Hello,

We sell travel goods for children through family shops, and we want a rolling hard suitcase with a pull-out tow handle, made to look like a lion. It is for children of four to eight who take their own clothes to grandparents or on a train. Parents end up towing and carrying it too. We expect to sell 30,000 a year.

It should hold at least 15 litres and 7 kg. Put away, with everything in, it must fit within 550 mm high, 380 mm wide and 350 mm deep, because it goes in a car boot beside other bags. Aircraft cabin size is not needed. Empty, it may weigh 2.5 kg at most.

A small child needs the tow grip at 650 to 800 mm from the floor. A parent needs a second setting of at least 840 mm. Releasing it should take no more than 20 N from a child's thumb, and opening a fastener no more than 25 N from a finger. The tow handle must take 200 N up or down, and the carry handle 200 N up. The carry handle should lie low, yet give 20 mm for fingers when in use.

It gets towed over paving and bumped down kerbs, and it must also roll upright beside an adult in a queue and stand by itself. Nothing underneath may catch on a 10 mm door sill. It should open to 150 degrees or more, so that both halves can be packed. Clothes and small fingers must be kept off the tow handle's workings inside. Rain and splashes are normal, but it need not be watertight.

We can pay about 18 dollars each at the factory gate, before tooling. The maker is an ordinary luggage firm with moulding, sheet forming, press, tube and sewing shops. Its suppliers cast, machine, plate, make springs and sell standard hardware.

Regards,
Buying department

**Design reasoning**

**What a small child and a kerb ask for**

The full case weighs at most 7 + 2.5 = 9.5 kg, or 93 N. For a kerb I put twice that, about 190 N, on one rear wheel. For steady towing I take a third of the weight, 30 N, at the grip. The handles have their own load, 200 N. The thumb and finger limits matter as much as strength, because a four-year-old must work the case alone.

**An egg in two moulded halves**

The body is an egg, 335 mm wide over its rims, split into a rear and a front shell. The front carries the face, with a separate mane around it. Formed polycarbonate sheet is the usual alternative. It would need hinges, screw bosses and axle supports riveted on, and the price doesn't allow that labour. Injection-moulded polypropylene brings all of these with it, and 30,000 a year carries the tools. The wall is 2.2 mm, with 2 degrees of draft on the main surfaces, and there is no lining.

A hinge needs a straight line. The egg's bottom is straight within 0.5 mm over 160 mm, while its sides bow, so the lid hinges at the bottom and the case is opened lying on its back. Two 3 mm rods each pass through seven 5 mm knuckles. The knuckles hang below the belly, so they run out in skids that ride over a sill.

A V-shaped tongue 3.4 mm deep leads the lid into a groove in the rear rim. Two acetal latches swing across the seam. Their hooks hold the opening load behind a ridge, and a springy finger snaps under a lip to keep each latch down. A scoop in the shell lets a fingertip in behind the tab.

**Large wheels behind, castors in front**

Two wheels and a pair of feet would tow well but wouldn't roll upright. Four small castors would roll in a queue but do badly on paving. I use two 80 mm wheels at the rear and two bought 40 mm castors in front, which lift clear when the case is tipped.

Each rear wheel is one nylon moulding. A soft tyre would be quieter, but it adds a second material and operation to a cheap part. The wheels turn on one 8 mm steel rod that runs right through the case. With 190 N at the outer edge of the tread, 31 mm from the middle of the supporting wall, the rod sees 190 × 31 / 50.3 = 117 MPa. Short stub axles would prise at the plastic walls instead.

**Two heights from a short back**

The shell leaves room for an outer tube 339 mm long. One sliding tube, guided over the 69 mm that I want, travels 255 mm and brings the top of the grip to 722 mm. That suits the child. To reach 840 mm with one tube, the grip would have to stow at 526 mm instead of 467. This fits the brief, but it makes the shell some 60 mm taller for a small child. A second sliding tube adds 205 mm and gives 927 mm, at the price of a second lock.

The tubes are stock luggage sections in aluminium: 19 × 11, 23.5 × 15.5 and 27.5 × 19.5 mm, with 1 mm walls. At full height the 30 N pull acts 520 mm above the outer sleeve's bearing. The middle tube then sees 30 × 520 / 347 = 45 MPa, well under the 170 MPa at which 6063-T6 yields.

Nylon sleeves 44 mm long line the tube mouths, and an acetal housing slides at the foot of each moving tube. The outer tube is held by a collar at the ledge and by an 8 mm peg at its foot. The collar's bore is tightest at its lower end, 309 mm above the peg and 522 mm below the grip, so the tow pull puts 30 × (522 + 309) / 309 = 81 N on it.

**One button, two locks**

The button moves 6 mm and drives a rod and a sloping cam, which draws a 5 mm zinc pin out of the tube wall. While the inner tube is down, the same cam pushes a second cam below it, so one thumb frees both locks. Under 200 N a pin sees 200 / 19.6 = 10 MPa in shear, and the 1 mm tube wall 200 / (5 × 1) = 40 MPa in bearing.

The two pins differ. The upper one passes through two tubes when the pole is stowed, so it needs a 3.5 mm nose and a 3.8 mm throw. The lower one passes one wall only and makes do with 1.7 mm and 2 mm. It is drawn while the thumb's own push loads it in its hole. Its slope is therefore gentler, 18 degrees from the direction of travel against 32.

A locked tube stops 0.8 mm short of its sleeve, so the pin takes a pull and the sleeve's snap barbs don't.

**A carry grip that lies low**

A fixed bow with 20 mm under it would always stand proud. Here a spring-steel strip, 14 × 0.8 mm, is overmoulded with soft TPE and has slotted ends that slide over 10 mm on posts. Lifted, it arches up; released, it springs back. Die-cast zinc caps carry the posts, and steel plates inside spread the load into the shell.

**How the pieces are made**

- Shells, mane, grip, brackets and cover are injection moulded, with flat partings and cored bosses. The rear shell needs slides for the pole, axle and hinge holes. Its slanted handle holes are drilled afterwards.
- Tubes are extruded, sawn, drilled and anodised.
- Lock pins and handle caps are zinc die castings, which gives sloping windows and thin walls without machining.
- Strip and plates are stamped. Hinge and latch pins are cold headed and riveted in place.
- Castors, buckles, screws, washers, axle caps and cross pins are bought.

**Putting it together**

1. Grease the cams and lock pins, fill the lock housings and pin the upper one into the inner tube. Nest the tubes from below, pinning the lower housing into the middle tube on the way. Drop the top bracket over them, then fit the button and grip.
2. Screw the mane together and onto the front shell, then add castors and straps.
3. Fit the carry handle, axle and wheels to the rear shell.
4. Lower the pole in. Screw down its brackets and cover, then add the straps.
5. Join the shells with the hinge rods, then pin and close the latches.

**Check against the brief**

- Stowed size: met, 487 × 335 × 308 mm against 550 × 380 × 350.
- Empty mass: met by calculation, about 2.0 kg against 2.5.
- Capacity: estimated at 18 litres, to be measured. The 7 kg load is to be tested.
- Grip heights: met, 722 mm within 650 to 800, and 927 over 840.
- Thumb force: to be tested. I estimate 10 to 19 N, but with high friction on every face it could reach 23 to 25 N and miss. Both cams and lock pins must therefore be greased at assembly, which adds a step, and the force measured that way before release.
- Latch force: estimated at 12 to 19 N, to be tested.
- 200 N on the handles: to be tested. Pins and tubes have ample room, as cast zinc shears at about 200 MPa and the tube yields at 170. The tow grip needs both halves to share the load, and the ribbed bosses under the pole's foot are the tightest spot.
- Finger room: estimated at 24 mm at the edges of a hand, to be tested.
- Kerbs: the axle has margin, 117 MPa against about 340 at yield for normalised C45; wheels and shell are to be tested.
- Rolling upright: provided by the four wheels. Standing is to be tested, because the heavy head makes the case easy to tip forward. The tipping angle must be worked out with the castors turned back, touching 62 − 16 = 46 mm ahead of the seam; they may have to move forward.
- Sill: met when towed, with at least 12.3 mm under the hinge; when pushed upright, castors first, missed: only the wheels meet it, but a slow push doesn't lift them over. Castors with low hoods, down to about 7 mm ahead of their wheels, would catch on a 10 mm sill. I therefore specify hoods that end 12 mm up all round, which clears it by 12 − 10 = 2 mm; such castors may cost more. Their 20 mm radius still takes a push of √(20² − 10²) / (20 − 10) = 1.7 times the load on them to climb the sill. A push at the low grip, 710 − 20 = 690 mm above the castors' axles with the wheels 62 − 16 + 100 = 146 mm apart, adds 690 / 146 = 4.7 times itself to that load, so the case tips instead. Larger front wheels that still fit wouldn't cure this, so the buyer must be asked to accept tilting it onto the rear wheels at sills. The full case must be rolled over one too.
- Opening: met, about 171 degrees against 150, where the castors meet the rear shell.
- Workings covered: met. The cover shields the front and sides from below the tube's foot to 0.5 mm under the top collar. Its rim stands over 10 mm off the back wall, so alone it would let clothes and fingers in behind the tube. Ribs on the rear shell fill that gap, under the foot and up both sides to the ledge, and a flange on the cover lies 0.5 mm in front of the side ribs. The widest slots left are about 5 mm, behind the collar's ears, too narrow for a child's finger.
- Rain: to be tested. Most steel is plated, galvanised or stainless, but the carry strip and the mane's screws are only blackened and the cross pins only oiled. Any that rust need a zinc-flake coat.
- Price: not costed; quotes must be set against the 18 dollars. Unlined PP shells, one-piece wheels, stock tubes and bought castors serve it.

Three more weak spots stay open. The hinge hangs almost 8 mm below the belly; if kerbs break it, its skids must be thickened. The castor nuts clamp plastic without a spacer and may loosen as it creeps. A steel spacer through the 3.4 mm floor must take the clamp, and isn't in the model yet. The carry strip gets no heat treatment of its own, so its bending stress must be worked out and its spring-back needs a life test.

design.py (build123d, millimetres) builds the pieces and their assembly, and ends with product, the parts list, where each made piece names the folder of its shop programs. Part 1 of 2:

FILE: design.py
"""Child's lion trolley case: two moulded shells on four wheels, with a three-tube locking pole."""

from functools import cache
from itertools import accumulate
from math import atan2, copysign, cos, degrees, dist, radians, sin, tan

from build123d import *


SIDES = (1, -1)
UP = (Align.CENTER, Align.CENTER, Align.MIN)
DOWN = (Align.CENTER, Align.CENTER, Align.MAX)

# Shells: the seam lies in y = 0, the rear shell toward -y
WALL, DRAFT = 2.2, 2
HALF_EGG = [(0, 20), (40, 20), (80, 20.5), (118, 24), (144, 39), (157, 70), (162, 112), (163, 150), (161, 187),
            (154.5, 256), (142, 317), (115, 374), (82, 414.5), (55, 434), (28, 445.5), (0, 449.5)]
EGG = HALF_EGG + [(-x, z) for x, z in HALF_EGG[-2:0:-1]]
HAUNCH = [(112, 26), (138, 42), (151, 72), (156, 106), (152, 134), (131, 155), (92, 170), (48, 167), (16, 125), (8, 62),
          (26, 25.5), (68, 22.5)]
# a swell: its outline, the y of that outline, its crown, and how full it is toward -x, +x, -z and +z
REAR_SWELL = (EGG, 0, (0, -126, 170), (3.3, 3.3, 36, 2.4))
HAUNCH_SWELL = (HAUNCH, -10, (92, -132, 75), (4.5, 9, 24, 4.5))
FRONT_SWELL = (EGG, 0, (0, 100, 170), (3.3, 3.3, 16, 2.4))
LEDGE_PLAN = [(71.5, -25), (70.5, -52), (69, -73), (66.5, -86), (59.5, -98.5), (35, -110)]
LEDGE_BACK, LEDGE_Z, LEDGE_EDGE, BLEND = -114.5, 415, 10, 10
BEAD, REAR_BEAD, FRONT_BEAD = 4.5, 5.5, 3  # the rims: how proud, how deep
# bands of the seam: their middle off the outline, width at y = 0 and at their far edge, and depth
GROOVE, TONGUE = (0.5, 3.4, 1.2, 3.8), (0.5, 2.9, 0.9, 3.4)  # the V leads the lid in from 1.2 off
REBATE, LAP = (-2, 2, 1.9, 2.1), (-1.65, 0.9, 0.8, 1.8)  # along the hinge
BELLY_X = 119  # so far each way the bottom has the hinge and no bead
HINGE_Z, HINGE_D, KNUCKLE_R, HINGE_PLAY, SKID = 16, 3, 3.7, 0.4, 19
HINGE_HEAD, HINGE_BORES = (5, 1.5, 0.5), (3.05, 3.25)  # diameter, height and edge radius; rear and front knuckles
HINGE_X, KNUCKLE_T = 88, 5  # the outer face of a comb of seven knuckles
KNUCKLES = [HINGE_X - KNUCKLE_T - n * (KNUCKLE_T + HINGE_PLAY) for n in range(7)]  # their inner faces: rear, front, rear ...
HINGE_ROD = (HINGE_D, HINGE_X - KNUCKLES[-1])  # diameter and grip

# Screws: thread diameter and length, pilot, clearance hole
SCREW, CAP_SCREW, MANE_SCREW, GRIP_SCREW = (3.5, 13), (2.9, 9.5), (2.9, 13), (2.2, 9.5)
PILOT, CAP_PILOT, MANE_PILOT, GRIP_PILOT = 2.7, 2.5, 2.3, 1.7
CLEAR, CAP_CLEAR, MANE_CLEAR, ARM_CLEAR, TUBE_CLEAR = 3.9, 3.2, 3.6, 2.7, 2.5
BOSS = 7

# Wheels
WHEEL_D, WHEEL_W, WHEEL_X, WHEEL_Y = 80, 30, 121.5, -100  # x of the inner face
WHEEL_Z = WHEEL_D / 2
WELL_X, WELL_R = 115.2, 46.5
AXLE_D, HUB_BORE, HUB_D, HUB_IN, HUB_OUT = 8, 8.2, 14, -4, 24  # the hub's ends from the inner face
AXLE_BOX_X, AXLE_CAP, CAP_BITE = 95.5, (16, 6.3), 0.1
WASHER_M8, LARGE_WASHER, WASHER_M4, WAVE_WASHER = (8.4, 16, 1.6), (8.4, 24, 2), (4.3, 12, 1), (2.2, 5, 0.5)
AXLE_CAP_X = WHEEL_X + HUB_OUT + WASHER_M8[2] + 0.2
AXLE_LENGTH, AXLE_POINT = 2 * (AXLE_CAP_X + 4.2), 0.6
CASTOR_X, CASTOR_Y, CASTOR_H, CASTOR_D, CASTOR_TRAIL, CASTOR_W, CASTOR_FLOOR = 78, 62, 49, 40, 16, 40, 3.4
CASTOR_SEAT = CASTOR_H + LARGE_WASHER[2] + 0.1  # the floor's underside; a large washer each side spreads a knock

# Pole: stock luggage tubes as width, depth and wall
POLE_Y, TUBE_R = -90, 2.5
INNER, MIDDLE, OUTER = (19, 11, 1), (23.5, 15.5, 1), (27.5, 19.5, 1)
INNER_TOP, MIDDLE_TOP, OUTER_TOP, OUTER_FOOT = 698.5, 662, 411, 72
MIDDLE_TRAVEL = 255
SLEEVE, SLEEVE_LIP, SLEEVE_WAIST, SLEEVE_PLAY = 44, 1.2, 16, 0.3
MIDDLE_SLIT, OUTER_SLIT, BARB_DOWN, BARB_D, BARB_H = (12, 33), (6.4, 37), 34, 8, 0.8
BARB_ROOM = 0.3  # all round a barb in its hole: it clicks in before the sleeve's lip seats
PLUG, LOCK_BODY = 22, 24  # a lock housing above and below its tube's foot
OVERRUN = 0.8  # a locked tube stands so far short of its sleeve: the pin takes the pull
MIDDLE_FOOT = OUTER_TOP - SLEEVE - OVERRUN
INNER_FOOT = MIDDLE_FOOT + PLUG + LOCK_BODY
INNER_TRAVEL = MIDDLE_TOP - SLEEVE - OVERRUN - INNER_FOOT
STROKE, THROW = 6, 3.8  # of the button and of the upper lock pin
PIN_Z, PIN_SIDE, PIN_BACK, NOSE_D, LOCK_HOLE = -13, 6, -2.2, 5, 5.5  # from the tube's foot and the cam's axis
PIN_SHOULDER = MIDDLE[0] / 2 - MIDDLE[2] - 0.05  # meets the tube's wall
NOSE, NOSE_LEAD = 3.5, 0.5  # the upper pin reaches through the middle and the outer tube
LOWER_NOSE, LOWER_THROW = 1.7, 2  # the lower pin passes one wall, and is drawn under load by a gentler slope
CAM_BACK, CAM_TAIL, CAM_FRONT, CAM_T, CAM_HEAD = -2.7, 2.7, 4.9, 3, 14
CROSS_X, CROSS_Z, CROSS_D = 1.1, 5, 3
LOWER_SHIFT = (OUTER[0] - MIDDLE[0]) / 2  # the lower lock stands so much further out, and faces -x
CROSS_NOTCH = CROSS_D + 1  # room in the outer sleeve for the ends of the lower cross pin
ROD_D, ROD_SOCKET = 3, 6
SPRING_D, CAM_SPRING_X = 4.4, -5.2
PIN_SPRING, RETURN_SPRING, BUTTON_SPRING = 7.2, 12, 13.5  # fitted lengths
PIN_WIRE, RETURN_WIRE, BUTTON_WIRE = 0.35, 0.4, 0.45
BEZEL, BEZEL_T, BEZEL_Z = (102, 31), 2.7, LEDGE_Z + 0.3
COLLAR, COLLAR_H, FIN = (OUTER[0] + 5, OUTER[1] + 5), 23, (62, 2.6)
PEG_D, SADDLE_H, SADDLE_T = 8, 24, 2.6  # the lower cam's tail passes beside the peg
PEG_Z = MIDDLE_FOOT - LOCK_BODY - MIDDLE_TRAVEL - PEG_D / 2
BRACKET_X, TOP_SCREW_Z = 24.5, 400
TUBE_BACK = POLE_Y - OUTER[1] / 2
COVER_Y = TUBE_BACK + SADDLE_T + 1  # the cover's rim stands clear of the saddle
COVER_T, COVER_ROOM = 1.6, (36.4, 20)
COVER_FOOT, COVER_TOP, COVER_SCREWS = OUTER_FOOT - 3, BEZEL_Z - COLLAR_H - 0.5, (120, 380)

# T-grip, from the middle of its bar
GRIP_Z, GRIP_R, GRIP_DEEP, GRIP_WALL = 709.5, 8, 10, 2
GRIP_STRAIGHT, GRIP_BEND_R, GRIP_DROOP = 28, 56, 33
SOCKET_W, SOCKET_D, SOCKET_END = 24, 17.6, -39
BUTTON, BUTTON_TOP, BUTTON_H, BUTTON_CROWN_R = (38, 8), 13, 12, 300
SHELF = INNER_TOP - GRIP_Z + 2.5  # the spring's seat
ARM_SCREWS = [(s * 50, -4.6) for s in SIDES]
TUBE_SCREWS = [(s * 4.4, -26) for s in SIDES]
ARM_SEAT, TUBE_SEAT, GRIP_BOSS, SPIGOT = 3, 6.8, 5, 1.2
ARM_BOSS, ARM_SLOT = 7.8, (GRIP_BOSS + 0.7, GRIP_BOSS + 0.1)  # round a spigot's seat; the seat's length and width
ROD_FOOT, ROD_TOP = INNER_FOOT + PLUG - ROD_SOCKET, GRIP_Z + BUTTON_TOP - GRIP_WALL

# Carry handle: each end stands on a flat of the rear shell, x outward and z off the shell
CARRY = Pos(0, -30.5, 418.3) * Rot(20, 0, 0)
PAD_X, PAD_SLOPE, PAD_HALF, PAD_WALL = 67.8, 34.5, 16.3, 3
PAD = Pos(PAD_X, 0, 0) * Rot(0, PAD_SLOPE, 0)
PADS = [CARRY * PAD, CARRY * Rot(0, 0, 180) * PAD]
POST_X, POST_D, SEAT_PEG_X, SEAT_PEG_D = 9, 6.2, -8, 4
PAD_HOLES = [(POST_X, POST_D), (SEAT_PEG_X, SEAT_PEG_D + 0.2)]
STRIP_W, STRIP_T, STRIP_SLOPE, STRIP_R, STRIP_SLIDE, STRIP_TIP = 14, 0.8, 42, 78, 10.5, 25.5
STRIP_END = (PAD * Pos(STRIP_TIP, 0, 3.5)).position
STRIP_ARM = (STRIP_END.X - STRIP_R * sin(radians(STRIP_SLOPE))) / cos(radians(STRIP_SLOPE))
STRIP_SLOT, STRIP_BARE = (POST_D + 0.3 + STRIP_SLIDE, POST_D + 0.3), 20.8
SLOT_IN = STRIP_TIP - POST_X - STRIP_SLIDE / 2 + 0.1  # the slot's middle from the strip's end
CARRY_END, CARRY_MIDDLE = (9.5, 3), (12, 5.2)  # half width and half thickness
CAP_TIP, CAP_MOUTH, CAP_WALL, LINTEL = 27.5, 5.7, 1.5, 6.9
PLATE, PLATE_R = (36, 14, 1), 4
PLATE_HOLES = [(POST_X, CAP_CLEAR), (SEAT_PEG_X, SEAT_PEG_D + 0.2)]

# Latches: x along the seam, y across it, z off the wall
LATCH_X, LATCH_Z, LATCH_LEAN = 136.5, 332.3, 22
LATCHES = [Pos(s * LATCH_X, 0, LATCH_Z) * Rot(0, s * (90 - LATCH_LEAN), 0) for s in SIDES]
LATCH_W, LATCH_T, LUG_GAP, RIDGE, SCOOP = 32, 2.8, 24.6, 2.8, 4.5
PIVOT_Y, PIVOT_Z, PIVOT_R, LATCH_PIN, LATCH_PIN_HEAD = 10, 3, 2.5, (2, LATCH_W), (3.4, 1, 0.4)
LATCH_BORE, LUG_BORE = LATCH_PIN[0] + 0.1, LATCH_PIN[0] + 0.05
HOOK_Y, HOOK_Z = -REAR_BEAD - 0.2, -2.6  # a hook's face and tip
HOOK_LEAD = [(HOOK_Y, -0.8), (HOOK_Y - 1.4, HOOK_Z)]  # draws the lid home
HOOK_RAMP = [(-9, HOOK_Z), (-20.5, 4.4)]  # 31 degrees up to the tab's edge: it rides over the rim as the lid falls
TAB_Y = HOOK_RAMP[1][0]
FINGER_ROOT, FINGER_TIP, FINGER_Y, FINGER_Z, FINGER_SLOT = -12.5, 9.5, (-9.8, -7.1), -1.2, (-11.6, -5.3)
LIP_Y, LIP_Z, LIP_SLOPE, CATCH_W = -6.9, 1.9, 32, 4  # the lip's lower edge; the barb lies 1.2 under it

# Head: lobes as x and z from its middle, radius and depth; those below the middle mirror those above
HEAD_Y, HEAD_Z, MANE_WALL = 128, 368.5, 2
LOBES = [(0, s * 42, 76, 30) for s in SIDES] + [(s * 52, t * 37.5, 55.5, 30) for s in SIDES for t in SIDES]
LOBES += [(s * 60, 0, 55.5, 28) for s in SIDES]
MANE_HOLES = [(s * x, t * z) for x, z in ((30, 76.5), (84.5, 47)) for s in SIDES for t in SIDES]
MANE_BORE, MANE_SEAT, MANE_FRONT = 6, 4, 0.8  # screw wells; the front half is so much flatter
MANE_BOSS, MANE_SPIGOT = 6, 1.5
MANE_SLOT = (MANE_BOSS + 1, MANE_BOSS + 0.3)  # their seats' length and width
NECK_R, SHOULDER_Y, FACE_R, FACE_Y, FACE_CROWN = 74, 97, 58, 148, 161
NECK_SCREWS = [(65.5, 0), (0, 65.5), (-65.5, 0), (0, -65.5)]
FEATURES = [(14, 146, -17, 22), (-14, 146, -17, 22), (0, 157, -1, 11), (22, 154, 22, 9), (-22, 154, 22, 9)]

# Packing straps
STRAP_W, STRAP_T, STRAP_X, STRAP_Z, STRAP_HOLE = 20, 1, 134, 220, 4
STRAP_YS = (-60, 43)  # the bosses' tops in the rear and the front shell
LOOP_R, LOOP_TURN, LOOP_LAP, STRAP_TAIL, HEM = 1.5, 60, 30, 100, 10.5
LOOP_RUN = (2 * LOOP_R - 0.1 - (2 * LOOP_R + STRAP_T) * (1 - cos(radians(LOOP_TURN)))) / sin(radians(LOOP_TURN))
LOOP_NECK = (2 * LOOP_R + STRAP_T) * sin(radians(LOOP_TURN)) + LOOP_RUN * cos(radians(LOOP_TURN))
HEM_LAP = 20
BUCKLE, BAR_X, LADDER_X, BAR_R = (42, 26, 7.5), 19.6, 13.6, 1.4
BUCKLES = [Pos(0, y - copysign(STRAP_T + LOOP_R, y), STRAP_Z) * Rot(copysign(90, y), 0, 0) for y in STRAP_YS]


# ---------------------------------------------------------------- shared forms

def post(x, z, y0, y1, d, draft=0.6):
    """A round boss or hole along y: d across at y0, and wider by its draft at y1."""
    length, plane = abs(y1 - y0), Plane((x, y0, z), z_dir=(0, y1 - y0, 0))
    if not draft:
        return Solid.make_cylinder(d / 2, length, plane)
    return Solid.make_cone(d / 2, d / 2 + length * tan(radians(draft)), length, plane)


def block(x0, x1, z0, z1, y0, y1, draft=0.6):
    """A rib or pocket along y: the rectangle holds at y0, and grows by its draft toward y1."""
    grow = abs(y1 - y0) * tan(radians(draft))
    ends = [Wire.make_polygon([(x0 - g, y, z0 - g), (x1 + g, y, z0 - g), (x1 + g, y, z1 + g), (x0 - g, y, z1 + g)])
            for y, g in ((y0, 0), (y1, grow))]
    return Solid.make_loft(ends, ruled=True)


def oblong(x, z, y, size, turn=0):
    """A spigot's oblong seat from y = 0: close across, and free along its length, which is turned from x toward z."""
    with BuildPart() as seat:
        with BuildSketch(Plane.XZ):
            with Locations((x, z)):
                SlotOverall(*size, rotation=turn)
        extrude(amount=-y)
    return seat.part


def bounds(points, grow=0):
    xs, zs = zip(*points)
    return min(xs) - grow, max(xs) + grow, min(zs) - grow, max(zs) + grow


def outline(points, y, box):
    """The closed curve through points, stretched to fill box."""
    (x0, x1, z0, z1), (u0, u1, v0, v1) = box, bounds(points)
    spots = [Vector(x0 + (x1 - x0) * (u - u0) / (u1 - u0), y, z0 + (z1 - z0) * (v - v0) / (v1 - v0)) for u, v in points]
    run = [0, *accumulate(map(dist, points, points[1:] + points[:1]))]
    return Wire([Edge.make_spline(spots, periodic=True, parameters=run)])


def swell(points, y0, crown, fullness, inset=0):
    """A smooth body that rises with draft from its outline and closes at its crown."""
    x, y1, z = crown
    depth, rows = y1 - y0 - copysign(inset, y1 - y0), []
    for k in range(22):
        f = 1 - (1 - 0.97 * k / 21) ** 2.4
        edges = bounds(points, -inset - abs(depth) * f * tan(radians(DRAFT)))
        box = [c + (edge - c) * (1 - f ** n) ** (1 / 2.4) for edge, c, n in zip(edges, (x, x, z, z), fullness)]
        rows.append(outline(points, y0 + depth * f, box))
    return Solid.make_loft(rows)


def rim(grow, depth, lean=0.1):
    """The seam's outline, grown, as a plate from y = 0."""
    return Solid.make_loft([outline(EGG, y, bounds(EGG, g)) for y, g in ((0, grow), (depth, grow - lean))], ruled=True)


def seam_band(middle, width, narrow, depth):
    lean = (width - narrow) / 2
    return rim(middle + width / 2, -depth, lean) - rim(middle - width / 2, -depth, -lean)


def belly(grow):
    """The stretch of the seam along the hinge."""
    return block(-BELLY_X - grow, BELLY_X + grow, 0, 40, -8, 8, 0)


def bead(depth):
    """A shell's bead, which leaves room for the hinge and the latches."""
    seats = [at * block(-LATCH_W / 2 - 0.5, LATCH_W / 2 + 0.5, RIDGE, 9, -8, 8, 0) for at in LATCHES]
    return rim(BEAD, depth) - [belly(0), *seats]


def knuckles(places, way, bore):
    """Hinge knuckles close under a shell that lies toward way; each runs out in a skid."""
    with BuildPart() as eyes:
        for x in places:
            add([block(x, x + KNUCKLE_T, 5, 25, 0, y, -0.6) for y in (way * SKID, -way * KNUCKLE_R)])
        with BuildSketch(Plane.YZ):
            with Locations((0, HINGE_Z)):
                Circle(KNUCKLE_R)
            Polygon((0, HINGE_Z), (way * 1.3, HINGE_Z - 3.4), (way * SKID, 21.8), (way * SKID, 22.2), (0, 20.9), align=None)
            with Locations((0, HINGE_Z)):
                Circle(bore / 2, mode=Mode.SUBTRACT)
        extrude(amount=HINGE_X + 1, mode=Mode.INTERSECT)
        mirror(about=Plane.YZ)
    return eyes.part


def strap_bosses(y):
    """A strap's two bosses, with ribs that back the washer and tie them to the side wall."""
    foot, r = copysign(135, y), WASHER_M4[1] / 2
    with BuildPart() as bosses:
        add(post(STRAP_X, STRAP_Z, y, foot, BOSS))
        add(block(STRAP_X - r, STRAP_X + 30, STRAP_Z - 0.5, STRAP_Z + 0.5, y, foot))
        add(block(STRAP_X - 0.5, STRAP_X + 0.5, STRAP_Z - r, STRAP_Z + r, y, foot))
        add(post(STRAP_X, STRAP_Z, y, foot, PILOT + 0.1, -0.52), mode=Mode.SUBTRACT)
        mirror(about=Plane.YZ)
    return bosses.part


# ---------------------------------------------------------------- shells

def ledge(inset):
    with BuildPart() as bulge:
        with BuildSketch(Plane.XY.offset(-inset)):
            with BuildLine():
                side = [(x - inset * cos(radians(a)), y - POLE_Y + inset * sin(radians(a)))
                        for (x, y), a in zip(LEDGE_PLAN, (2, 3, 6, 16, 44, 78))]
                edge = Spline(*[(-x, y) for x, y in side], (0, LEDGE_BACK - POLE_Y + inset), *side[::-1])
                Line(edge @ 1, edge @ 0)
            make_face()
        extrude(amount=125, dir=(0, 0, -1))
        fillet(bulge.edges().group_by(Axis.Z)[-1].sort_by(SortBy.LENGTH)[-1], LEDGE_EDGE - inset)
    return Pos(0, POLE_Y, LEDGE_Z) * Rot(1, 0, 0) * bulge.part


def wheel_well(inset):
    r = WELL_R + inset
    with BuildPart() as well:
        with BuildSketch(Plane.YZ.offset(-inset)):
            with BuildLine():
                arch = CenterArc((0, 0), r, 0, 90)
                Polyline(arch @ 1, (-60, r), (-60, -r), (r, -r), arch @ 0)
            make_face()
        extrude(amount=60)
        inner_wall = well.faces().sort_by(Axis.X)[0]
        fillet([e for e in inner_wall.edges() if e.center().Y > -59 and e.center().Z > 1 - r], 8 + inset)
    return Pos(WELL_X, WHEEL_Y, WHEEL_Z) * Rot(-1, 0, -1) * well.part


def pad_flat(inset):
    """What a flat for the carry handle takes off the shell; it runs out along the draw."""
    with BuildPart() as flat:
        with BuildSketch(Plane.YZ):
            Polygon((30, 0), (30, 20), (-70, 20), (-70, (70 - PAD_HALF) * tan(radians(16))), (-PAD_HALF, 0), align=None)
        extrude(amount=40, both=True)
    return PADS[0] * Pos(0, 0, -inset) * flat.part


def scoop(inset):
    """The dish under a latch, which lets a fingertip in behind its tab; it runs out along the draw."""
    w, floor = LATCH_W / 2 + 1.5 + 0.4 * inset, -SCOOP - inset
    with BuildPart() as dish:
        with BuildSketch(Plane.XZ.offset(REAR_BEAD - inset)) as section:
            Polygon((-w, floor), (w, floor), (w + 12, floor + 12), (-w - 12, floor + 12), align=None)
            fillet(section.vertices().group_by(Axis.Y)[0], 3 + inset)
        extrude(amount=70, dir=(0, -1, -tan(radians(DRAFT))))
    return LATCHES[0] * dish.part


def rear_form(inset):
    """The rear shell as a solid: its outside, or with the wall as inset the room in it."""
    haunch, well, flat = swell(*HAUNCH_SWELL, inset), wheel_well(inset), pad_flat(PAD_WALL if inset else 0)
    with BuildPart() as form:
        add(swell(*REAR_SWELL, inset))
        for bulge in (ledge(inset), haunch, haunch.mirror(Plane.YZ)):
            add(bulge)
            fillet(form.edges(Select.NEW), BLEND + inset)
        for room in (well, well.mirror(Plane.YZ)):
            add(room, mode=Mode.SUBTRACT)
            fillet(form.edges(Select.NEW), 5 - inset)
        for room in (flat, scoop(inset)):
            add([room, room.mirror(Plane.YZ)], mode=Mode.SUBTRACT)
    return form.part

def rear_fittings():
    """Bosses and ribs that stand on the back wall."""
    back = -135
    with BuildPart() as fittings:
        bosses = [(BRACKET_X, PEG_Z, TUBE_BACK), (BRACKET_X, TOP_SCREW_Z, POLE_Y - FIN[1] / 2)]
        bosses += [(BRACKET_X, z, COVER_Y) for z in COVER_SCREWS]
        for x, z, y in bosses:
            add(post(x, z, y, back, BOSS))
        # ribs close the gap behind the pole cover, up both sides and under its foot; the bottom bracket lies in their notch
        notch = block(0, BRACKET_X + 10, PEG_Z - SADDLE_H / 2 - 1, PEG_Z + SADDLE_H / 2 + 1, TUBE_BACK - 1, POLE_Y, 0)
        add(block(BRACKET_X - 0.6, BRACKET_X + 0.6, PEG_Z - 22, LEDGE_Z, COVER_Y - 0.5, back) - notch)
        add(block(0, BRACKET_X, COVER_FOOT - 1.4, COVER_FOOT - 0.2, COVER_Y - 0.5, back))
        add(block(0, BRACKET_X, PEG_Z + 7.4, PEG_Z + 8.6, TUBE_BACK, back))  # the outer tube lies on this rib
        for x, z, y in bosses:
            add(post(x, z, y, back, PILOT + 0.1, -0.52), mode=Mode.SUBTRACT)
        add(block(AXLE_BOX_X, WELL_X, 15, WHEEL_Z + 14, WHEEL_Y + 13, back))
        add(block(AXLE_BOX_X + 3, WELL_X - 3.6, 15, WHEEL_Z + 12, WHEEL_Y + 13, back, -0.6), mode=Mode.SUBTRACT)
        mirror(about=Plane.YZ)
    return fittings.part


def pole_opening():
    with BuildPart() as opening:
        with BuildSketch(Plane.XY.offset(LEDGE_Z - 4)):
            with Locations((0, POLE_Y)):
                RectangleRounded(COLLAR[0] + 0.4, COLLAR[1] + 0.4, 5)
                Rectangle(FIN[0] + 0.6, FIN[1] + 0.8)
        extrude(amount=8)
    return opening.part


def axle_hole(side):
    return Solid.make_cylinder(AXLE_D / 2 + 0.05, 30, Plane((side * (AXLE_BOX_X - 4), WHEEL_Y, WHEEL_Z), z_dir=(side, 0, 0)))

def catch_lip():
    """The lip behind the rim that a latch's finger snaps under."""
    with BuildPart() as lip:
        with BuildSketch(Plane.YZ.offset(FINGER_TIP - CATCH_W - 1.5)):
            Polygon((-5, LIP_Z + (LIP_Y + 5) * tan(radians(LIP_SLOPE))), (-5, RIDGE - 0.1), (LIP_Y + 0.4, RIDGE - 0.1),
                    (LIP_Y, LIP_Z + 0.25), (LIP_Y, LIP_Z), align=None)
        extrude(amount=CATCH_W + 3)
    return lip.part


@cache
def moulded_rear_shell():
    with BuildPart() as shell:
        add(rear_form(0))
        add(bead(-REAR_BEAD))
        add(rear_form(WALL) - rear_fittings() - strap_bosses(STRAP_YS[0]), mode=Mode.SUBTRACT)
        add([seam_band(*GROOVE) - belly(2), seam_band(*REBATE) & belly(0)], mode=Mode.SUBTRACT)
        add(knuckles(KNUCKLES[::2], -1, HINGE_BORES[0]))
        add([at * catch_lip() for at in LATCHES])
        add([pole_opening(), *map(axle_hole, SIDES)], mode=Mode.SUBTRACT)
    return shell.part


def make_rear_shell():
    with BuildPart() as shell:
        add(moulded_rear_shell())
        for x, d in PAD_HOLES:
            with Locations(*[at * Pos(x, 0, 0) for at in PADS]):
                Cylinder(d / 2, 10, mode=Mode.SUBTRACT)
    return shell.part


def front_form(inset):
    """The front shell as a solid, with the lion's neck and face and the step over the castors."""
    lean = tan(radians(1.5))
    with BuildPart() as form:
        add(swell(*FRONT_SWELL, inset))
        with BuildSketch(Plane.XY.offset(HEAD_Z)):
            with BuildLine():
                brow = FACE_R - inset - (FACE_Y - SHOULDER_Y) * lean
                dome = EllipticalCenterArc((0, FACE_Y), brow, FACE_CROWN - FACE_Y - inset, start_angle=0, arc_size=90)
                Polyline(dome @ 1, (0, 10), (NECK_R - inset + (SHOULDER_Y - 10) * lean, 10), (NECK_R - inset, SHOULDER_Y - inset),
                         (FACE_R - inset, SHOULDER_Y - inset), dome @ 0)
            make_face()
        revolve(axis=Axis((0, 0, HEAD_Z), (0, 1, 0)))
        for x, y, z, r in FEATURES:  # cheeks, nose and eyes
            with Locations((x, y, HEAD_Z + z)):
                Sphere(r - inset, rotation=(0, 0, -90))
        with BuildSketch(Plane.YZ):
            with Locations(Pos(CASTOR_Y, CASTOR_SEAT + (CASTOR_FLOOR if inset else 0)) * Rot(0, 0, 0.6)):
                with Locations((18 - inset, -30)):
                    RectangleRounded(120, 60, 4 + inset)
        extrude(amount=170, both=True, mode=Mode.SUBTRACT)
    return form.part


def castor_hole(side):
    return Solid.make_cylinder(4.2, CASTOR_FLOOR + 2, Plane((side * CASTOR_X, CASTOR_Y, CASTOR_SEAT - 1)))


def latch_lugs():
    with BuildPart() as lugs:
        with BuildSketch(Plane.YZ.offset(LUG_GAP / 2)):
            with Locations((PIVOT_Y, PIVOT_Z)):
                Circle(PIVOT_R)
            Polygon((0, 1), (3, -1.5), (PIVOT_Y + 5, -2), (PIVOT_Y + PIVOT_R - 0.2, PIVOT_Z + 1), (PIVOT_Y, PIVOT_Z + PIVOT_R),
                    (0, PIVOT_Z + PIVOT_R + 0.2), align=None)
        extrude(amount=(LATCH_W - LUG_GAP) / 2)
        mirror(about=Plane.YZ)
    return lugs.part


@cache
def moulded_front_shell():
    ribs = [block(s * CASTOR_X + x - 0.5, s * CASTOR_X + x + 0.5, 20, CASTOR_SEAT + 17, 8, 100, 1) for s in SIDES for x in (-14, 14)]
    with BuildPart() as shell:
        add(front_form(0))
        add(bead(FRONT_BEAD))
        add(front_form(WALL) - ribs - strap_bosses(STRAP_YS[1]), mode=Mode.SUBTRACT)
        add([seam_band(*TONGUE) - belly(4), seam_band(*LAP) & belly(-1)])
        add(knuckles(KNUCKLES[1::2], 1, HINGE_BORES[1]))
        add([at * latch_lugs() for at in LATCHES])
        add([post(x, HEAD_Z + z, SHOULDER_Y - WALL, SHOULDER_Y, CLEAR, 0) for x, z in NECK_SCREWS], mode=Mode.SUBTRACT)
        add([castor_hole(s) for s in SIDES], mode=Mode.SUBTRACT)
    return shell.part


def make_front_shell():
    with BuildPart() as shell:
        add(moulded_front_shell())
        with Locations(*[at * Pos(0, PIVOT_Y, PIVOT_Z) * Rot(0, 90, 0) for at in LATCHES]):
            Cylinder(LUG_BORE / 2, LATCH_W + 2, mode=Mode.SUBTRACT)
    return shell.part


def headed_pin(d, length, head):
    """A pin below z = 0 with its head on top."""
    with BuildPart() as pin:
        Cylinder(d / 2, length, align=DOWN)
        Cylinder(head[0] / 2, head[1], align=UP)
        fillet(pin.edges().sort_by(Axis.Z)[-1], head[2])
    return pin.part


def riveted_pin(d, grip, head):
    """Its tail is spun over behind the last eye."""
    with BuildPart() as pin:
        add(headed_pin(d, grip, head))
        with Locations((0, 0, -grip)):
            Cylinder(0.75 * d, 0.35 * d, align=DOWN)
        fillet(pin.edges().sort_by(Axis.Z)[0], 0.25 * d)
    return pin.part


def make_hinge_rod():
    return riveted_pin(*HINGE_ROD, HINGE_HEAD)


def make_latch_pin():
    return riveted_pin(*LATCH_PIN, LATCH_PIN_HEAD)


def make_latch():
    """A wave washer beside its neck gives it drag, so that it stays open."""
    neck, aside, slope = LUG_GAP - WAVE_WASHER[2], -WAVE_WASHER[2] / 2, tan(radians(LIP_SLOPE))
    with BuildPart() as latch:
        with BuildSketch(Plane.XY.offset(PIVOT_Z)):
            with Locations((0, (TAB_Y - 0.6) / 2)):
                RectangleRounded(LATCH_W, -TAB_Y - 0.6, 1.5)
        extrude(amount=LATCH_T, taper=2)
        with BuildSketch(Plane.XY.offset(PIVOT_Z)):  # the neck between the lid's lugs
            with Locations((aside, PIVOT_Y / 2 - 1)):
                Rectangle(neck, PIVOT_Y + 2)
        extrude(amount=LATCH_T, taper=2)
        with Locations(Pos(aside, PIVOT_Y, PIVOT_Z) * Rot(0, 90, 0)):
            Cylinder(PIVOT_R, neck)
            Cylinder(LATCH_BORE / 2, neck, mode=Mode.SUBTRACT)
            Box(7, 6, 8, mode=Mode.SUBTRACT)  # two eyes
        with BuildSketch(Plane.XY.offset(PIVOT_Z)):  # the hooks
            with Locations(*[(s * (LATCH_W / 2 - FINGER_ROOT) / 2, HOOK_Y) for s in SIDES]):
                Rectangle(LATCH_W / 2 + FINGER_ROOT, HOOK_Y - TAB_Y - 1.5, align=(Align.CENTER, Align.MAX))
        extrude(amount=HOOK_Z - PIVOT_Z, taper=1)
        with BuildSketch(Plane.YZ):  # their ramps and leads
            Polygon(*HOOK_RAMP, (TAB_Y, HOOK_Z), align=None)
            Polygon(*HOOK_LEAD, (HOOK_Y, HOOK_Z), align=None)
        extrude(amount=LATCH_W, both=True, mode=Mode.SUBTRACT)
        with BuildSketch(Plane.XY.offset(PIVOT_Z)):  # the finger between them
            with Locations((FINGER_ROOT - 1, FINGER_Y[0])):
                Rectangle(FINGER_TIP - FINGER_ROOT + 1, FINGER_Y[1] - FINGER_Y[0], align=(Align.MIN, Align.MIN))
        extrude(amount=FINGER_Z - PIVOT_Z, taper=1)
        with BuildSketch(Plane.XY.offset(PIVOT_Z)) as slot:  # the slot that frees the finger
            Polygon((FINGER_ROOT, FINGER_Y[0]), (FINGER_ROOT, FINGER_SLOT[0]), (FINGER_TIP + 1.2, FINGER_SLOT[0]),
                    (FINGER_TIP + 1.2, FINGER_SLOT[1]), (FINGER_ROOT, FINGER_SLOT[1]), (FINGER_ROOT, FINGER_Y[1]),
                    (FINGER_TIP, FINGER_Y[1]), (FINGER_TIP, FINGER_Y[0]), align=None)
            fillet(slot.vertices().group_by(Axis.X)[0].sort_by(Axis.Y)[::3], 0.8)
        extrude(amount=LATCH_T, mode=Mode.SUBTRACT)
        root, tip = FINGER_Y[1] - 0.4, LIP_Z - 0.1 - (HOOK_Y - LIP_Y) * slope
        with BuildSketch(Plane.YZ.offset(FINGER_TIP - CATCH_W - 0.1)):  # its barb: 34 degrees on, 58 degrees off
            Polygon((root, FINGER_Z), (FINGER_Y[1], FINGER_Z), (HOOK_Y, tip - 0.2), (HOOK_Y, tip),
                    (root, tip + (HOOK_Y - root) * slope), align=None)
        extrude(amount=CATCH_W)
    return latch.part


# ---------------------------------------------------------------- mane, from its middle

def lobes(way, inset=0):
    """Flattened balls that run into each other: their half toward way in y."""
    with BuildPart() as dome:
        for x, z, r, depth in LOBES:
            depth = (depth * MANE_FRONT if way > 0 else depth) - inset
            with BuildPart(mode=Mode.PRIVATE) as ball:
                Sphere(r - inset)
                scale(by=(depth / (r - inset), 1, 1), about=(0, 0, 0))
            add(Plane((x, 0, z), x_dir=(0, -way, 0), z_dir=(z, 0, -x)) * ball.part)
        split(bisect_by=Plane.XZ, keep=Keep.TOP if way < 0 else Keep.BOTTOM)
    return dome.part


def face_opening(way):
    """Room for the tapered face: the front half's opening is the smaller."""
    r = FACE_R + 0.3 - (0.8 if way > 0 else 0)
    return post(0, 0, 0, way * 35, 2 * r, 0)


def make_mane_back():
    foot = SHOULDER_Y - HEAD_Y
    bosses = [post(x, z, 0, -35, MANE_BORE + 3.4) for x, z in MANE_HOLES]
    bosses += [post(x, z, foot + 13, foot, BOSS) for x, z in NECK_SCREWS]
    with BuildPart() as mane:
        add(lobes(-1))
        add([post(x, z, foot, foot + 9, BOSS + 0.4) for x, z in NECK_SCREWS])
        add(lobes(-1, MANE_WALL) - bosses, mode=Mode.SUBTRACT)
        add(face_opening(-1), mode=Mode.SUBTRACT)
        for x, z in MANE_HOLES:
            add([post(x, z, -MANE_SEAT, -35, MANE_BORE), post(x, z, 0, -MANE_SEAT, MANE_CLEAR, 0)], mode=Mode.SUBTRACT)
            add(oblong(x, z, -MANE_SPIGOT, MANE_SLOT, degrees(atan2(z, x))), mode=Mode.SUBTRACT)
        add([post(x, z, foot, foot + 13, PILOT + 0.1, -0.52) for x, z in NECK_SCREWS], mode=Mode.SUBTRACT)
    return mane.part


def make_mane_front():
    bosses = [post(x, z, -MANE_SPIGOT, 30, MANE_BOSS) - post(x, z, -MANE_SPIGOT, 30, MANE_PILOT + 0.1, -0.52) for x, z in MANE_HOLES]
    with BuildPart() as mane:
        add(lobes(1))
        add(lobes(1, MANE_WALL), mode=Mode.SUBTRACT)
        add(Compound(bosses) & (lobes(1, MANE_WALL / 2) + post(0, 0, 0, -2, 300, 0)))
        add(face_opening(1), mode=Mode.SUBTRACT)
    return mane.part


# ---------------------------------------------------------------- wheels

def make_wheel():
    r, bore = WHEEL_D / 2, HUB_BORE / 2
    with BuildPart() as wheel:
        with BuildSketch(Plane.XZ):
            with BuildLine():
                Polyline((bore, HUB_OUT), (bore, HUB_IN), (HUB_D / 2, HUB_IN), (HUB_D / 2 + 0.4, HUB_OUT - 2.8),
                         (13, HUB_OUT - 2.8), (19, WHEEL_W - 2.8), (r - 7.5, WHEEL_W - 2.8))
                TangentArc((r - 7.5, WHEEL_W - 2.8), (r - 3.6, WHEEL_W - 7), tangent=(1, 0))
                Polyline((r - 3.6, WHEEL_W - 7), (r - 3.1, 0), (r - 2, 0))
                TangentArc((r - 2, 0), (r, 2), tangent=(1, 0))
                Line((r, 2), (r - 0.5, WHEEL_W - 7))
                TangentArc((r - 7.5, WHEEL_W), (r - 0.5, WHEEL_W - 7), tangent=(1, 0))
                Polyline((r - 7.5, WHEEL_W), (18, WHEEL_W), (12, HUB_OUT), (bore, HUB_OUT))
            make_face()
        revolve(axis=Axis.Z)
        with BuildPart(mode=Mode.PRIVATE) as rib:
            with BuildSketch(Plane.XZ):
                Polygon((6, 2), (r - 2, 2), (r - 2, WHEEL_W - 6), (r - 6, WHEEL_W - 1.5), (18.5, WHEEL_W - 1.5),
                        (12.5, HUB_OUT - 1.5), (6, HUB_OUT - 1.5), align=None)
            extrude(amount=1.2, both=True)
            with BuildSketch(Plane.YZ):
                Polygon((-0.7, 2), (0.7, 2), (1, WHEEL_W), (-1, WHEEL_W), align=None)
            extrude(amount=r, mode=Mode.INTERSECT)
        with PolarLocations(0, 8):
            add(rib.part)
    return wheel.part


def pointed_rod(d, length, point):
    with BuildPart() as rod:
        Cylinder(d / 2, length, align=UP)
        chamfer(rod.edges().filter_by(GeomType.CIRCLE), point)
    return rod.part


def make_axle():
    return pointed_rod(AXLE_D, AXLE_LENGTH, AXLE_POINT)


# ---------------------------------------------------------------- pole

def tube(size, length):
    w, d, wall = size
    with BuildPart() as stock:
        with BuildSketch():
            RectangleRounded(w, d, TUBE_R)
            RectangleRounded(w - 2 * wall, d - 2 * wall, TUBE_R - wall, mode=Mode.SUBTRACT)
        extrude(amount=length)
    return stock.part


def tube_holes(name):
    """A tube's size, length and holes, each as its mouth, direction, diameter and depth."""
    size, foot, top = {"inner": (INNER, INNER_FOOT, INNER_TOP), "middle": (MIDDLE, MIDDLE_FOOT, MIDDLE_TOP),
                       "outer": (OUTER, OUTER_FOOT, OUTER_TOP)}[name]
    through = {"inner": [(CROSS_X, foot + CROSS_Z, CROSS_D)] + [(x, GRIP_Z + z, GRIP_BOSS + 0.2) for x, z in TUBE_SCREWS],
               "middle": [(-CROSS_X - LOWER_SHIFT, foot + CROSS_Z, CROSS_D)], "outer": [(0, PEG_Z, PEG_D + 0.2)]}[name]
    holes = [((x, size[1] / 2, z - foot), (0, -1, 0), d, size[1] + 3) for x, z, d in through]
    # the upper pin locks the inner tube up, and goes through both tubes around it when it is down; the lower locks the middle up
    upper, lower = INNER_FOOT + PIN_Z, MIDDLE_FOOT + PIN_Z
    locks = {"inner": [], "middle": [(1, upper), (1, upper + INNER_TRAVEL)], "outer": [(1, upper), (1, upper - MIDDLE_TRAVEL), (-1, lower)]}
    holes += [((s * size[0] / 2, 0, z - foot), (-s, 0, 0), LOCK_HOLE, 5) for s, z in locks[name]]
    barbs = {"inner": [], "middle": [(s, 0) for s in SIDES], "outer": [(0, s) for s in SIDES]}
    holes += [((u * size[0] / 2, v * size[1] / 2, top - BARB_DOWN - foot), (-u, -v, 0), BARB_D + 2 * BARB_ROOM, 5) for u, v in barbs[name]]
    return size, top - foot, holes


def make_tube(name):
    size, length, holes = tube_holes(name)
    with BuildPart() as pierced:
        add(tube(size, length))
        add([Solid.make_cylinder(d / 2, depth, Plane(at, z_dir=way)) for at, way, d, depth in holes], mode=Mode.SUBTRACT)
    return pierced.part


def sleeve_bores(inside):
    """The upper and the lower core, which meet at the waist that the tube slides in."""
    cores = []
    for reach in (SLEEVE_WAIST + SLEEVE_LIP, SLEEVE_WAIST - SLEEVE):
        with BuildPart() as bore:
            with BuildSketch(Plane.XY.offset(-SLEEVE_WAIST)):
                RectangleRounded(inside[0] + SLEEVE_PLAY, inside[1] + SLEEVE_PLAY, TUBE_R)
            extrude(amount=reach, taper=-0.52)
            if reach > 0:  # the lip stands clear, so that the tube leans on the backed wall below it
                with BuildSketch():
                    RectangleRounded(inside[0] + SLEEVE_PLAY + 0.25, inside[1] + SLEEVE_PLAY + 0.25, TUBE_R + 0.1)
                extrude(amount=SLEEVE_LIP, taper=-25)
        cores.append(bore.part)
    return cores


def sleeve_slit(slit, turn):
    """Parts the legs, and lets a cross pin or a lock pin's nose run up into the sleeve."""
    with BuildPart() as gap:
        with BuildSketch(Plane.XY.offset(slit[1] - SLEEVE)):
            Rectangle(slit[0], OUTER[0] + 2, rotation=turn)
        extrude(amount=-slit[1], taper=-0.52)
    return gap.part


def make_sleeve(around, inside, slit, turn):
    """Lines the mouth of the tube around it; its barbs snap into the narrow sides, or turned 90 degrees into the broad ones."""
    w, d = around[0] - 2 * around[2], around[1] - 2 * around[2]
    reach = (d if turn else w) / 2
    with BuildPart() as sleeve:
        for a, b, r, height in ((w, d, TUBE_R - around[2] + 0.3, -SLEEVE), (around[0] - 0.2, around[1] - 0.2, TUBE_R, SLEEVE_LIP)):
            x = a / 2 - b / 2 * tan(radians(0.55))  # the sides have draft from the parting
            with BuildSketch():
                Polygon((a / 2, 0), (x, b / 2), (-x, b / 2), (-a / 2, 0), (-x, -b / 2), (x, -b / 2), align=None)
                RectangleRounded(a + 0.1, b, r, mode=Mode.INTERSECT)
            extrude(amount=height)
        with BuildPart(mode=Mode.PRIVATE) as barb:
            with Locations(Pos(reach, 0, -BARB_DOWN) * Rot(0, 90, 0)):
                Cylinder(BARB_D / 2, 2 * BARB_H)
            split(bisect_by=Plane((reach, 0, -BARB_DOWN - BARB_D / 2 - 0.3), z_dir=(-1, 0, 0.2)))
        with PolarLocations(0, 2, start_angle=turn):
            add(barb.part)
        add([*sleeve_bores(inside), sleeve_slit(slit, turn)], mode=Mode.SUBTRACT)
    return sleeve.part


def make_outer_sleeve():
    """Its legs are notched for the ends of the lower cross pin, whichever way round it goes in."""
    with BuildPart() as sleeve:
        add(make_sleeve(OUTER, MIDDLE, OUTER_SLIT, 90))
        with BuildSketch(Plane.XZ):
            with Locations(*[(s * (CROSS_X + LOWER_SHIFT), -SLEEVE) for s in SIDES]):
                SlotCenterToCenter(2 * CROSS_Z, CROSS_NOTCH, rotation=90)
        extrude(amount=OUTER[1] / 2, both=True, mode=Mode.SUBTRACT)
    return sleeve.part

def lock_rooms(shift):
    """What the three slides leave in a housing: the cam's way above and below the pin, and the pin's pocket."""
    half, pocket = CAM_T / 2 + 0.15, PIN_SIDE / 2 + 0.15
    with BuildSketch() as channel:
        with Locations(((CAM_BACK - 1 + CAM_FRONT) / 2, 0)):
            Rectangle(CAM_FRONT - CAM_BACK + 1.3, 2 * half)
    with BuildPart() as upper:
        extrude(Pos(0, 0, PIN_Z + pocket) * channel.sketch, amount=PLUG - PIN_Z - pocket, taper=-0.52)
        for x, z, d in ((0, CAM_HEAD - STROKE - 0.4, 6), (CAM_SPRING_X, CAM_HEAD - RETURN_SPRING, SPRING_D + 0.4)):
            with BuildSketch(Plane.XY.offset(z)):
                with Locations((x, 0)):
                    Circle(d / 2)
            extrude(amount=PLUG - z, taper=-0.52)
    with BuildPart() as lower:
        extrude(Pos(0, 0, PIN_Z - pocket) * channel.sketch, amount=-LOCK_BODY - PIN_Z + pocket, taper=-0.52)
    with BuildPart() as across:
        with BuildSketch(Plane.YZ.offset(PIN_BACK - PIN_SPRING)):
            with Locations((0, PIN_Z)):
                Rectangle(2 * pocket, 2 * pocket)
        extrude(amount=22, taper=-0.52)
    return [Pos(shift, 0, 0) * room for room in (upper.part, lower.part, across.part)]


def make_lock_housing(size, around, shift):
    """Plugs the foot of a tube of that size and slides in the tube around it."""
    w, d = size[0] / 2 - size[2] - 0.05, size[1] / 2 - size[2] - 0.05
    wide, deep = around[0] / 2 - around[2] - 0.15, around[1] / 2 - around[2] - 0.15
    ribs = [(-wide, wide, -LOCK_BODY, 0, 1), (-w, w, -1, PLUG, 1),  # web
            (-wide, wide, -2.5, 0, deep), (-wide, wide, -LOCK_BODY, 2.5 - LOCK_BODY, deep),  # bearing plates
            (shift - 10.5, wide, PIN_Z - 5, PIN_Z + 5, 4.9), (shift - 5.6, shift + 7.4, -LOCK_BODY, 0, 3.4),  # round pin and cam
            (max(-w, shift - 9.3), shift + 7.6, -1, PLUG, 4.45), (-w, w, PLUG - 2.5, PLUG, d), (-w, w, -1, 1.5, d),
            (shift + CROSS_X - 3.3, shift + CROSS_X + 3.3, -1, CROSS_Z + 3.5, d)]
    ribs += [(shift + x, shift + x + 1.8, -LOCK_BODY, 0, deep - 0.3) for x in (-5.6, 5.6)]  # against the pole's bending
    with BuildPart() as housing:
        for x0, x1, z0, z1, y in ribs:
            add(block(x0, x1, z0, z1, 0, y, -0.6))
        mirror(about=Plane.XZ)
        with BuildPart(mode=Mode.INTERSECT):
            for half_w, half_d, height in ((w, d, PLUG), (wide, deep, -LOCK_BODY)):
                with BuildSketch():
                    RectangleRounded(2 * half_w + 0.1, 2 * half_d, 2)
                extrude(amount=height)
        add([*lock_rooms(shift), post(shift + CROSS_X, CROSS_Z, -d, d, CROSS_D, 0)], mode=Mode.SUBTRACT)
    return housing.part

def rod_socket():
    return Solid.make_cylinder(ROD_D / 2 - 0.04, ROD_SOCKET, Plane((0, 0, PLUG - ROD_SOCKET)))


def cam_plate(throw):
    """Its slope draws the lock pin in, and its slot rides on the cross pin."""
    heel = PIN_Z - PIN_SIDE / 2
    with BuildPart() as cam:
        with BuildSketch(Plane.XZ):
            Polygon((CAM_TAIL, -LOCK_BODY), (CAM_FRONT, -LOCK_BODY), (CAM_FRONT, PLUG), (CAM_SPRING_X - 1.5, PLUG),
                    (CAM_SPRING_X - 1.5, CAM_HEAD), (CAM_BACK, CAM_HEAD), (CAM_BACK, heel + (CAM_TAIL - CAM_BACK) * STROKE / throw),
                    (CAM_TAIL, heel), align=None)
            with Locations((CROSS_X, CROSS_Z + STROKE / 2)):
                SlotOverall(STROKE + CROSS_D, CROSS_D + 0.3, rotation=90, mode=Mode.SUBTRACT)
        extrude(amount=CAM_T / 2, both=True)
    return cam.part


def make_cam():
    """The upper cam: the rod is plugged into its head, and its tail works the cam below."""
    with BuildPart() as cam:
        add(cam_plate(THROW))
        with Locations((0, 0, CAM_HEAD)):
            Cylinder(2.8, PLUG - CAM_HEAD, align=UP)
        add(rod_socket(), mode=Mode.SUBTRACT)
    return cam.part


def make_lower_cam():
    return cam_plate(LOWER_THROW)


def pin_window(throw):
    with BuildPart() as window:
        for z, back, grow in ((-PIN_SIDE / 2, CAM_TAIL, 0), (PIN_SIDE / 2, CAM_TAIL - PIN_SIDE * throw / STROKE, 0.2)):
            front = CAM_FRONT + throw + 0.2 + grow
            with BuildSketch(Plane.XY.offset(z)):
                with Locations(((back + front) / 2, 0)):
                    Rectangle(front - back, CAM_T + 0.3 + 2 * grow)
        loft()
    return window.part


def make_lock_pin(nose, throw):
    """Its round nose carries both push and pull."""
    with BuildPart() as pin:
        with BuildSketch():
            with Locations(((PIN_BACK + PIN_SHOULDER) / 2, 0)):
                RectangleRounded(PIN_SHOULDER - PIN_BACK, PIN_SIDE, 0.5)
        extrude(amount=PIN_SIDE / 2, both=True, taper=1.5)
        for x0, x1, d in ((PIN_SHOULDER - 1, PIN_SHOULDER + nose, NOSE_D), (PIN_BACK - 1.5, PIN_BACK + 0.5, 3.2)):  # nose and spigot
            add(Solid.make_cylinder(d / 2, x1 - x0, Plane((x0, 0, 0), z_dir=(1, 0, 0))))
        chamfer(pin.edges().sort_by(Axis.X)[-1], NOSE_LEAD)
        add(pin_window(throw), mode=Mode.SUBTRACT)
    return pin.part


def make_push_rod():
    """Knurled at both ends, where it bites in button and cam."""
    return pointed_rod(ROD_D, ROD_TOP - ROD_FOOT, 0.3)


def make_spring(length, wire):
    return make_ring(SPRING_D - 2 * wire, SPRING_D, length)


def bezel_bore():
    with BuildPart() as bore:
        with BuildSketch(Plane.XY.offset(-COLLAR_H)):
            RectangleRounded(OUTER[0] + 0.2, OUTER[1] + 0.2, TUBE_R)
        extrude(amount=COLLAR_H + BEZEL_T, taper=-0.6)
    return bore.part


def make_top_bracket():
    with BuildPart() as bracket:
        with BuildSketch():
            Ellipse(BEZEL[0] / 2, BEZEL[1] / 2)
        extrude(amount=BEZEL_T)
        fillet(bracket.edges().sort_by(Axis.Z)[-1], 2)
        with BuildSketch():  # the collar round the outer tube and the ears that are screwed
            RectangleRounded(*COLLAR, 5)
            Rectangle(FIN[0], FIN[1] + 0.3)
        extrude(amount=-COLLAR_H, taper=0.55)
        with BuildSketch(Plane.XY.offset(-COLLAR_H)):  # room for the upper lock pin's nose
            with Locations((PIN_SHOULDER + NOSE - 1, 0)):
                Rectangle(4, OUTER_SLIT[0])
        extrude(amount=INNER_FOOT + PIN_Z + NOSE_D - BEZEL_Z + COLLAR_H, taper=0.6, mode=Mode.SUBTRACT)
        add([bezel_bore(), *[post(s * BRACKET_X, TOP_SCREW_Z - BEZEL_Z, -3, 3, CLEAR, 0) for s in SIDES]], mode=Mode.SUBTRACT)
    return bracket.part


def peg_hollow():
    return post(0, 0, 2, OUTER[1] + SADDLE_T, 3.2)


def make_bottom_bracket():
    """A saddle over the outer tube; its peg carries the tube and stops the lower lock."""
    w, d, h = OUTER[0] / 2 + 0.1, OUTER[1], SADDLE_H / 2
    with BuildPart() as saddle:
        add(block(-BRACKET_X - 7, BRACKET_X + 7, -h, h, 0, SADDLE_T, -1))
        add(block(-w - SADDLE_T - 0.4, w + SADDLE_T + 0.4, -h, h, 0, d + SADDLE_T, -1))
        add(block(-w, w, -h - 1, h + 1, d, 0, 1), mode=Mode.SUBTRACT)
        add(post(0, 0, d, 0, PEG_D, -0.52))
        add(peg_hollow(), mode=Mode.SUBTRACT)
        add([post(s * BRACKET_X, 0, 0, SADDLE_T, CLEAR, 0) for s in SIDES], mode=Mode.SUBTRACT)
    return saddle.part


def cover_room():
    return block(-COVER_ROOM[0] / 2, COVER_ROOM[0] / 2, COVER_FOOT, COVER_TOP + 3, 0, COVER_ROOM[1], -DRAFT)


def make_pole_cover():
    """A trough that keeps clothes and fingers off the outer tube, its foot and the lock pins."""
    w = COVER_ROOM[0] / 2 + COVER_T
    with BuildPart() as cover:
        add(block(-w, w, COVER_FOOT - COVER_T, COVER_TOP, 0, COVER_ROOM[1] + COVER_T, -DRAFT))
        fillet([e for e in cover.faces().sort_by(Axis.Y)[-1].edges() if e.center().Z < COVER_TOP - 5], 2)
        with BuildSketch(Plane.XZ):
            with Locations(*[(0, z) for z in COVER_SCREWS]):
                SlotCenterToCenter(2 * BRACKET_X, 12)
            with Locations((0, COVER_TOP - 1)):  # a flange over the shell's ribs
                Rectangle(2 * BRACKET_X + 3, COVER_TOP - 1 - PEG_Z - SADDLE_H / 2, align=(Align.CENTER, Align.MAX))
        extrude(amount=-COVER_T)
        add([cover_room(), *[post(s * BRACKET_X, z, 0, COVER_T, CLEAR, 0) for s in SIDES for z in COVER_SCREWS]], mode=Mode.SUBTRACT)
    return cover.part


# ---------------------------------------------------------------- T-grip

def grip_bar(inset):
    with BuildPart() as bar:
        with BuildLine(Plane.XZ) as path:
            Line((0, 0), (GRIP_STRAIGHT, 0))
            JernArc((GRIP_STRAIGHT, 0), (1, 0), GRIP_BEND_R, -GRIP_DROOP)
        with BuildSketch(Plane.YZ):
            Ellipse(GRIP_DEEP - inset, GRIP_R - inset)
        sweep(path=path.line)
        end = Plane(path.line.vertices().sort_by(Axis.X)[-1].center(), x_dir=(0, 1, 0),
                    z_dir=(cos(radians(GRIP_DROOP)), 0, -sin(radians(GRIP_DROOP))))
        with BuildSketch(end):
            Ellipse(GRIP_DEEP - inset, GRIP_R - inset)
            split(bisect_by=Plane.XZ, keep=Keep.BOTTOM)
        revolve(axis=Axis(end.origin, (0, 1, 0)), revolution_arc=180)
        mirror(about=Plane.YZ)
    return bar.part


def button_window(way):
    return block(-BUTTON[0] / 2 - 0.3, BUTTON[0] / 2 + 0.3, 2, GRIP_R + 1, 0, way * (BUTTON[1] / 2 + 0.25), -1)


def tube_pocket(way):
    w = INNER[0] / 2 + 0.1
    with BuildPart() as pocket:
        add(block(-w, w, SOCKET_END - 1, INNER_TOP - GRIP_Z + 0.1, 0, way * INNER[1] / 2, -0.6))
        fillet([e for e in pocket.faces().sort_by(Axis.Y)[-(way > 0)].edges() if abs(e.center().X) > 1], 2)
    return pocket.part


def grip_half(way, bosses):
    """The half toward way in y, with its bosses standing in the hollow."""
    with BuildPart() as half:
        add(block(-SOCKET_W / 2, SOCKET_W / 2, SOCKET_END, 0, 0, way * SOCKET_D / 2, -1))
        fillet([e for e in half.faces().sort_by(Axis.Y)[-(way > 0)].edges() if abs(e.center().X) > 1], 3)
        add(split(grip_bar(0), Plane.XZ, Keep.TOP if way < 0 else Keep.BOTTOM, mode=Mode.PRIVATE))
        fillet([e for e in half.edges(Select.NEW) if abs(e.center().Y) > 0.5], 2.5)
        add(grip_bar(GRIP_WALL) - bosses, mode=Mode.SUBTRACT)
        rod_hole = Solid.make_cylinder(ROD_D / 2 + 0.15, 4, Plane((0, 0, SHELF - 3.5)))
        add([tube_pocket(way), block(-9, 9, SHELF, -3, 0, way * 4.5, -0.6), rod_hole, button_window(way)], mode=Mode.SUBTRACT)
    return half.part


def make_grip_back():
    with BuildPart() as grip:
        add(grip_half(-1, [post(x, z, 0, -GRIP_DEEP, GRIP_BOSS) for x, z in ARM_SCREWS]))
        add([post(x, z, -INNER[1] / 2, INNER[1] / 2 - 0.1, GRIP_BOSS + 0.1, -0.52) for x, z in TUBE_SCREWS])
        add([post(x, z, 0, SPIGOT, GRIP_BOSS, 0) for x, z in ARM_SCREWS])  # these line the halves up
        add([post(x, z, SPIGOT, -7.8, GRIP_PILOT + 0.05, -0.52) for x, z in ARM_SCREWS], mode=Mode.SUBTRACT)
        add([post(x, z, INNER[1] / 2, -4.5, GRIP_PILOT + 0.05, -0.52) for x, z in TUBE_SCREWS], mode=Mode.SUBTRACT)
    return grip.part


def spigot_seats():
    """Slotted along the bar: the spigots set the halves level, and the tube centres them."""
    return [oblong(x, z, SPIGOT + 0.2, ARM_SLOT) for x, z in ARM_SCREWS]


def make_grip_front():
    with BuildPart() as grip:
        add(grip_half(1, [post(x, z, 0, GRIP_DEEP, ARM_BOSS) for x, z in ARM_SCREWS]))
        for spots, seat, clear in ((ARM_SCREWS, ARM_SEAT, ARM_CLEAR), (TUBE_SCREWS, TUBE_SEAT, TUBE_CLEAR)):
            for x, z in spots:
                add([post(x, z, 0, seat, clear, 0), post(x, z, seat, GRIP_DEEP + 1, 4.6, 1)], mode=Mode.SUBTRACT)
        add(spigot_seats(), mode=Mode.SUBTRACT)
    return grip.part
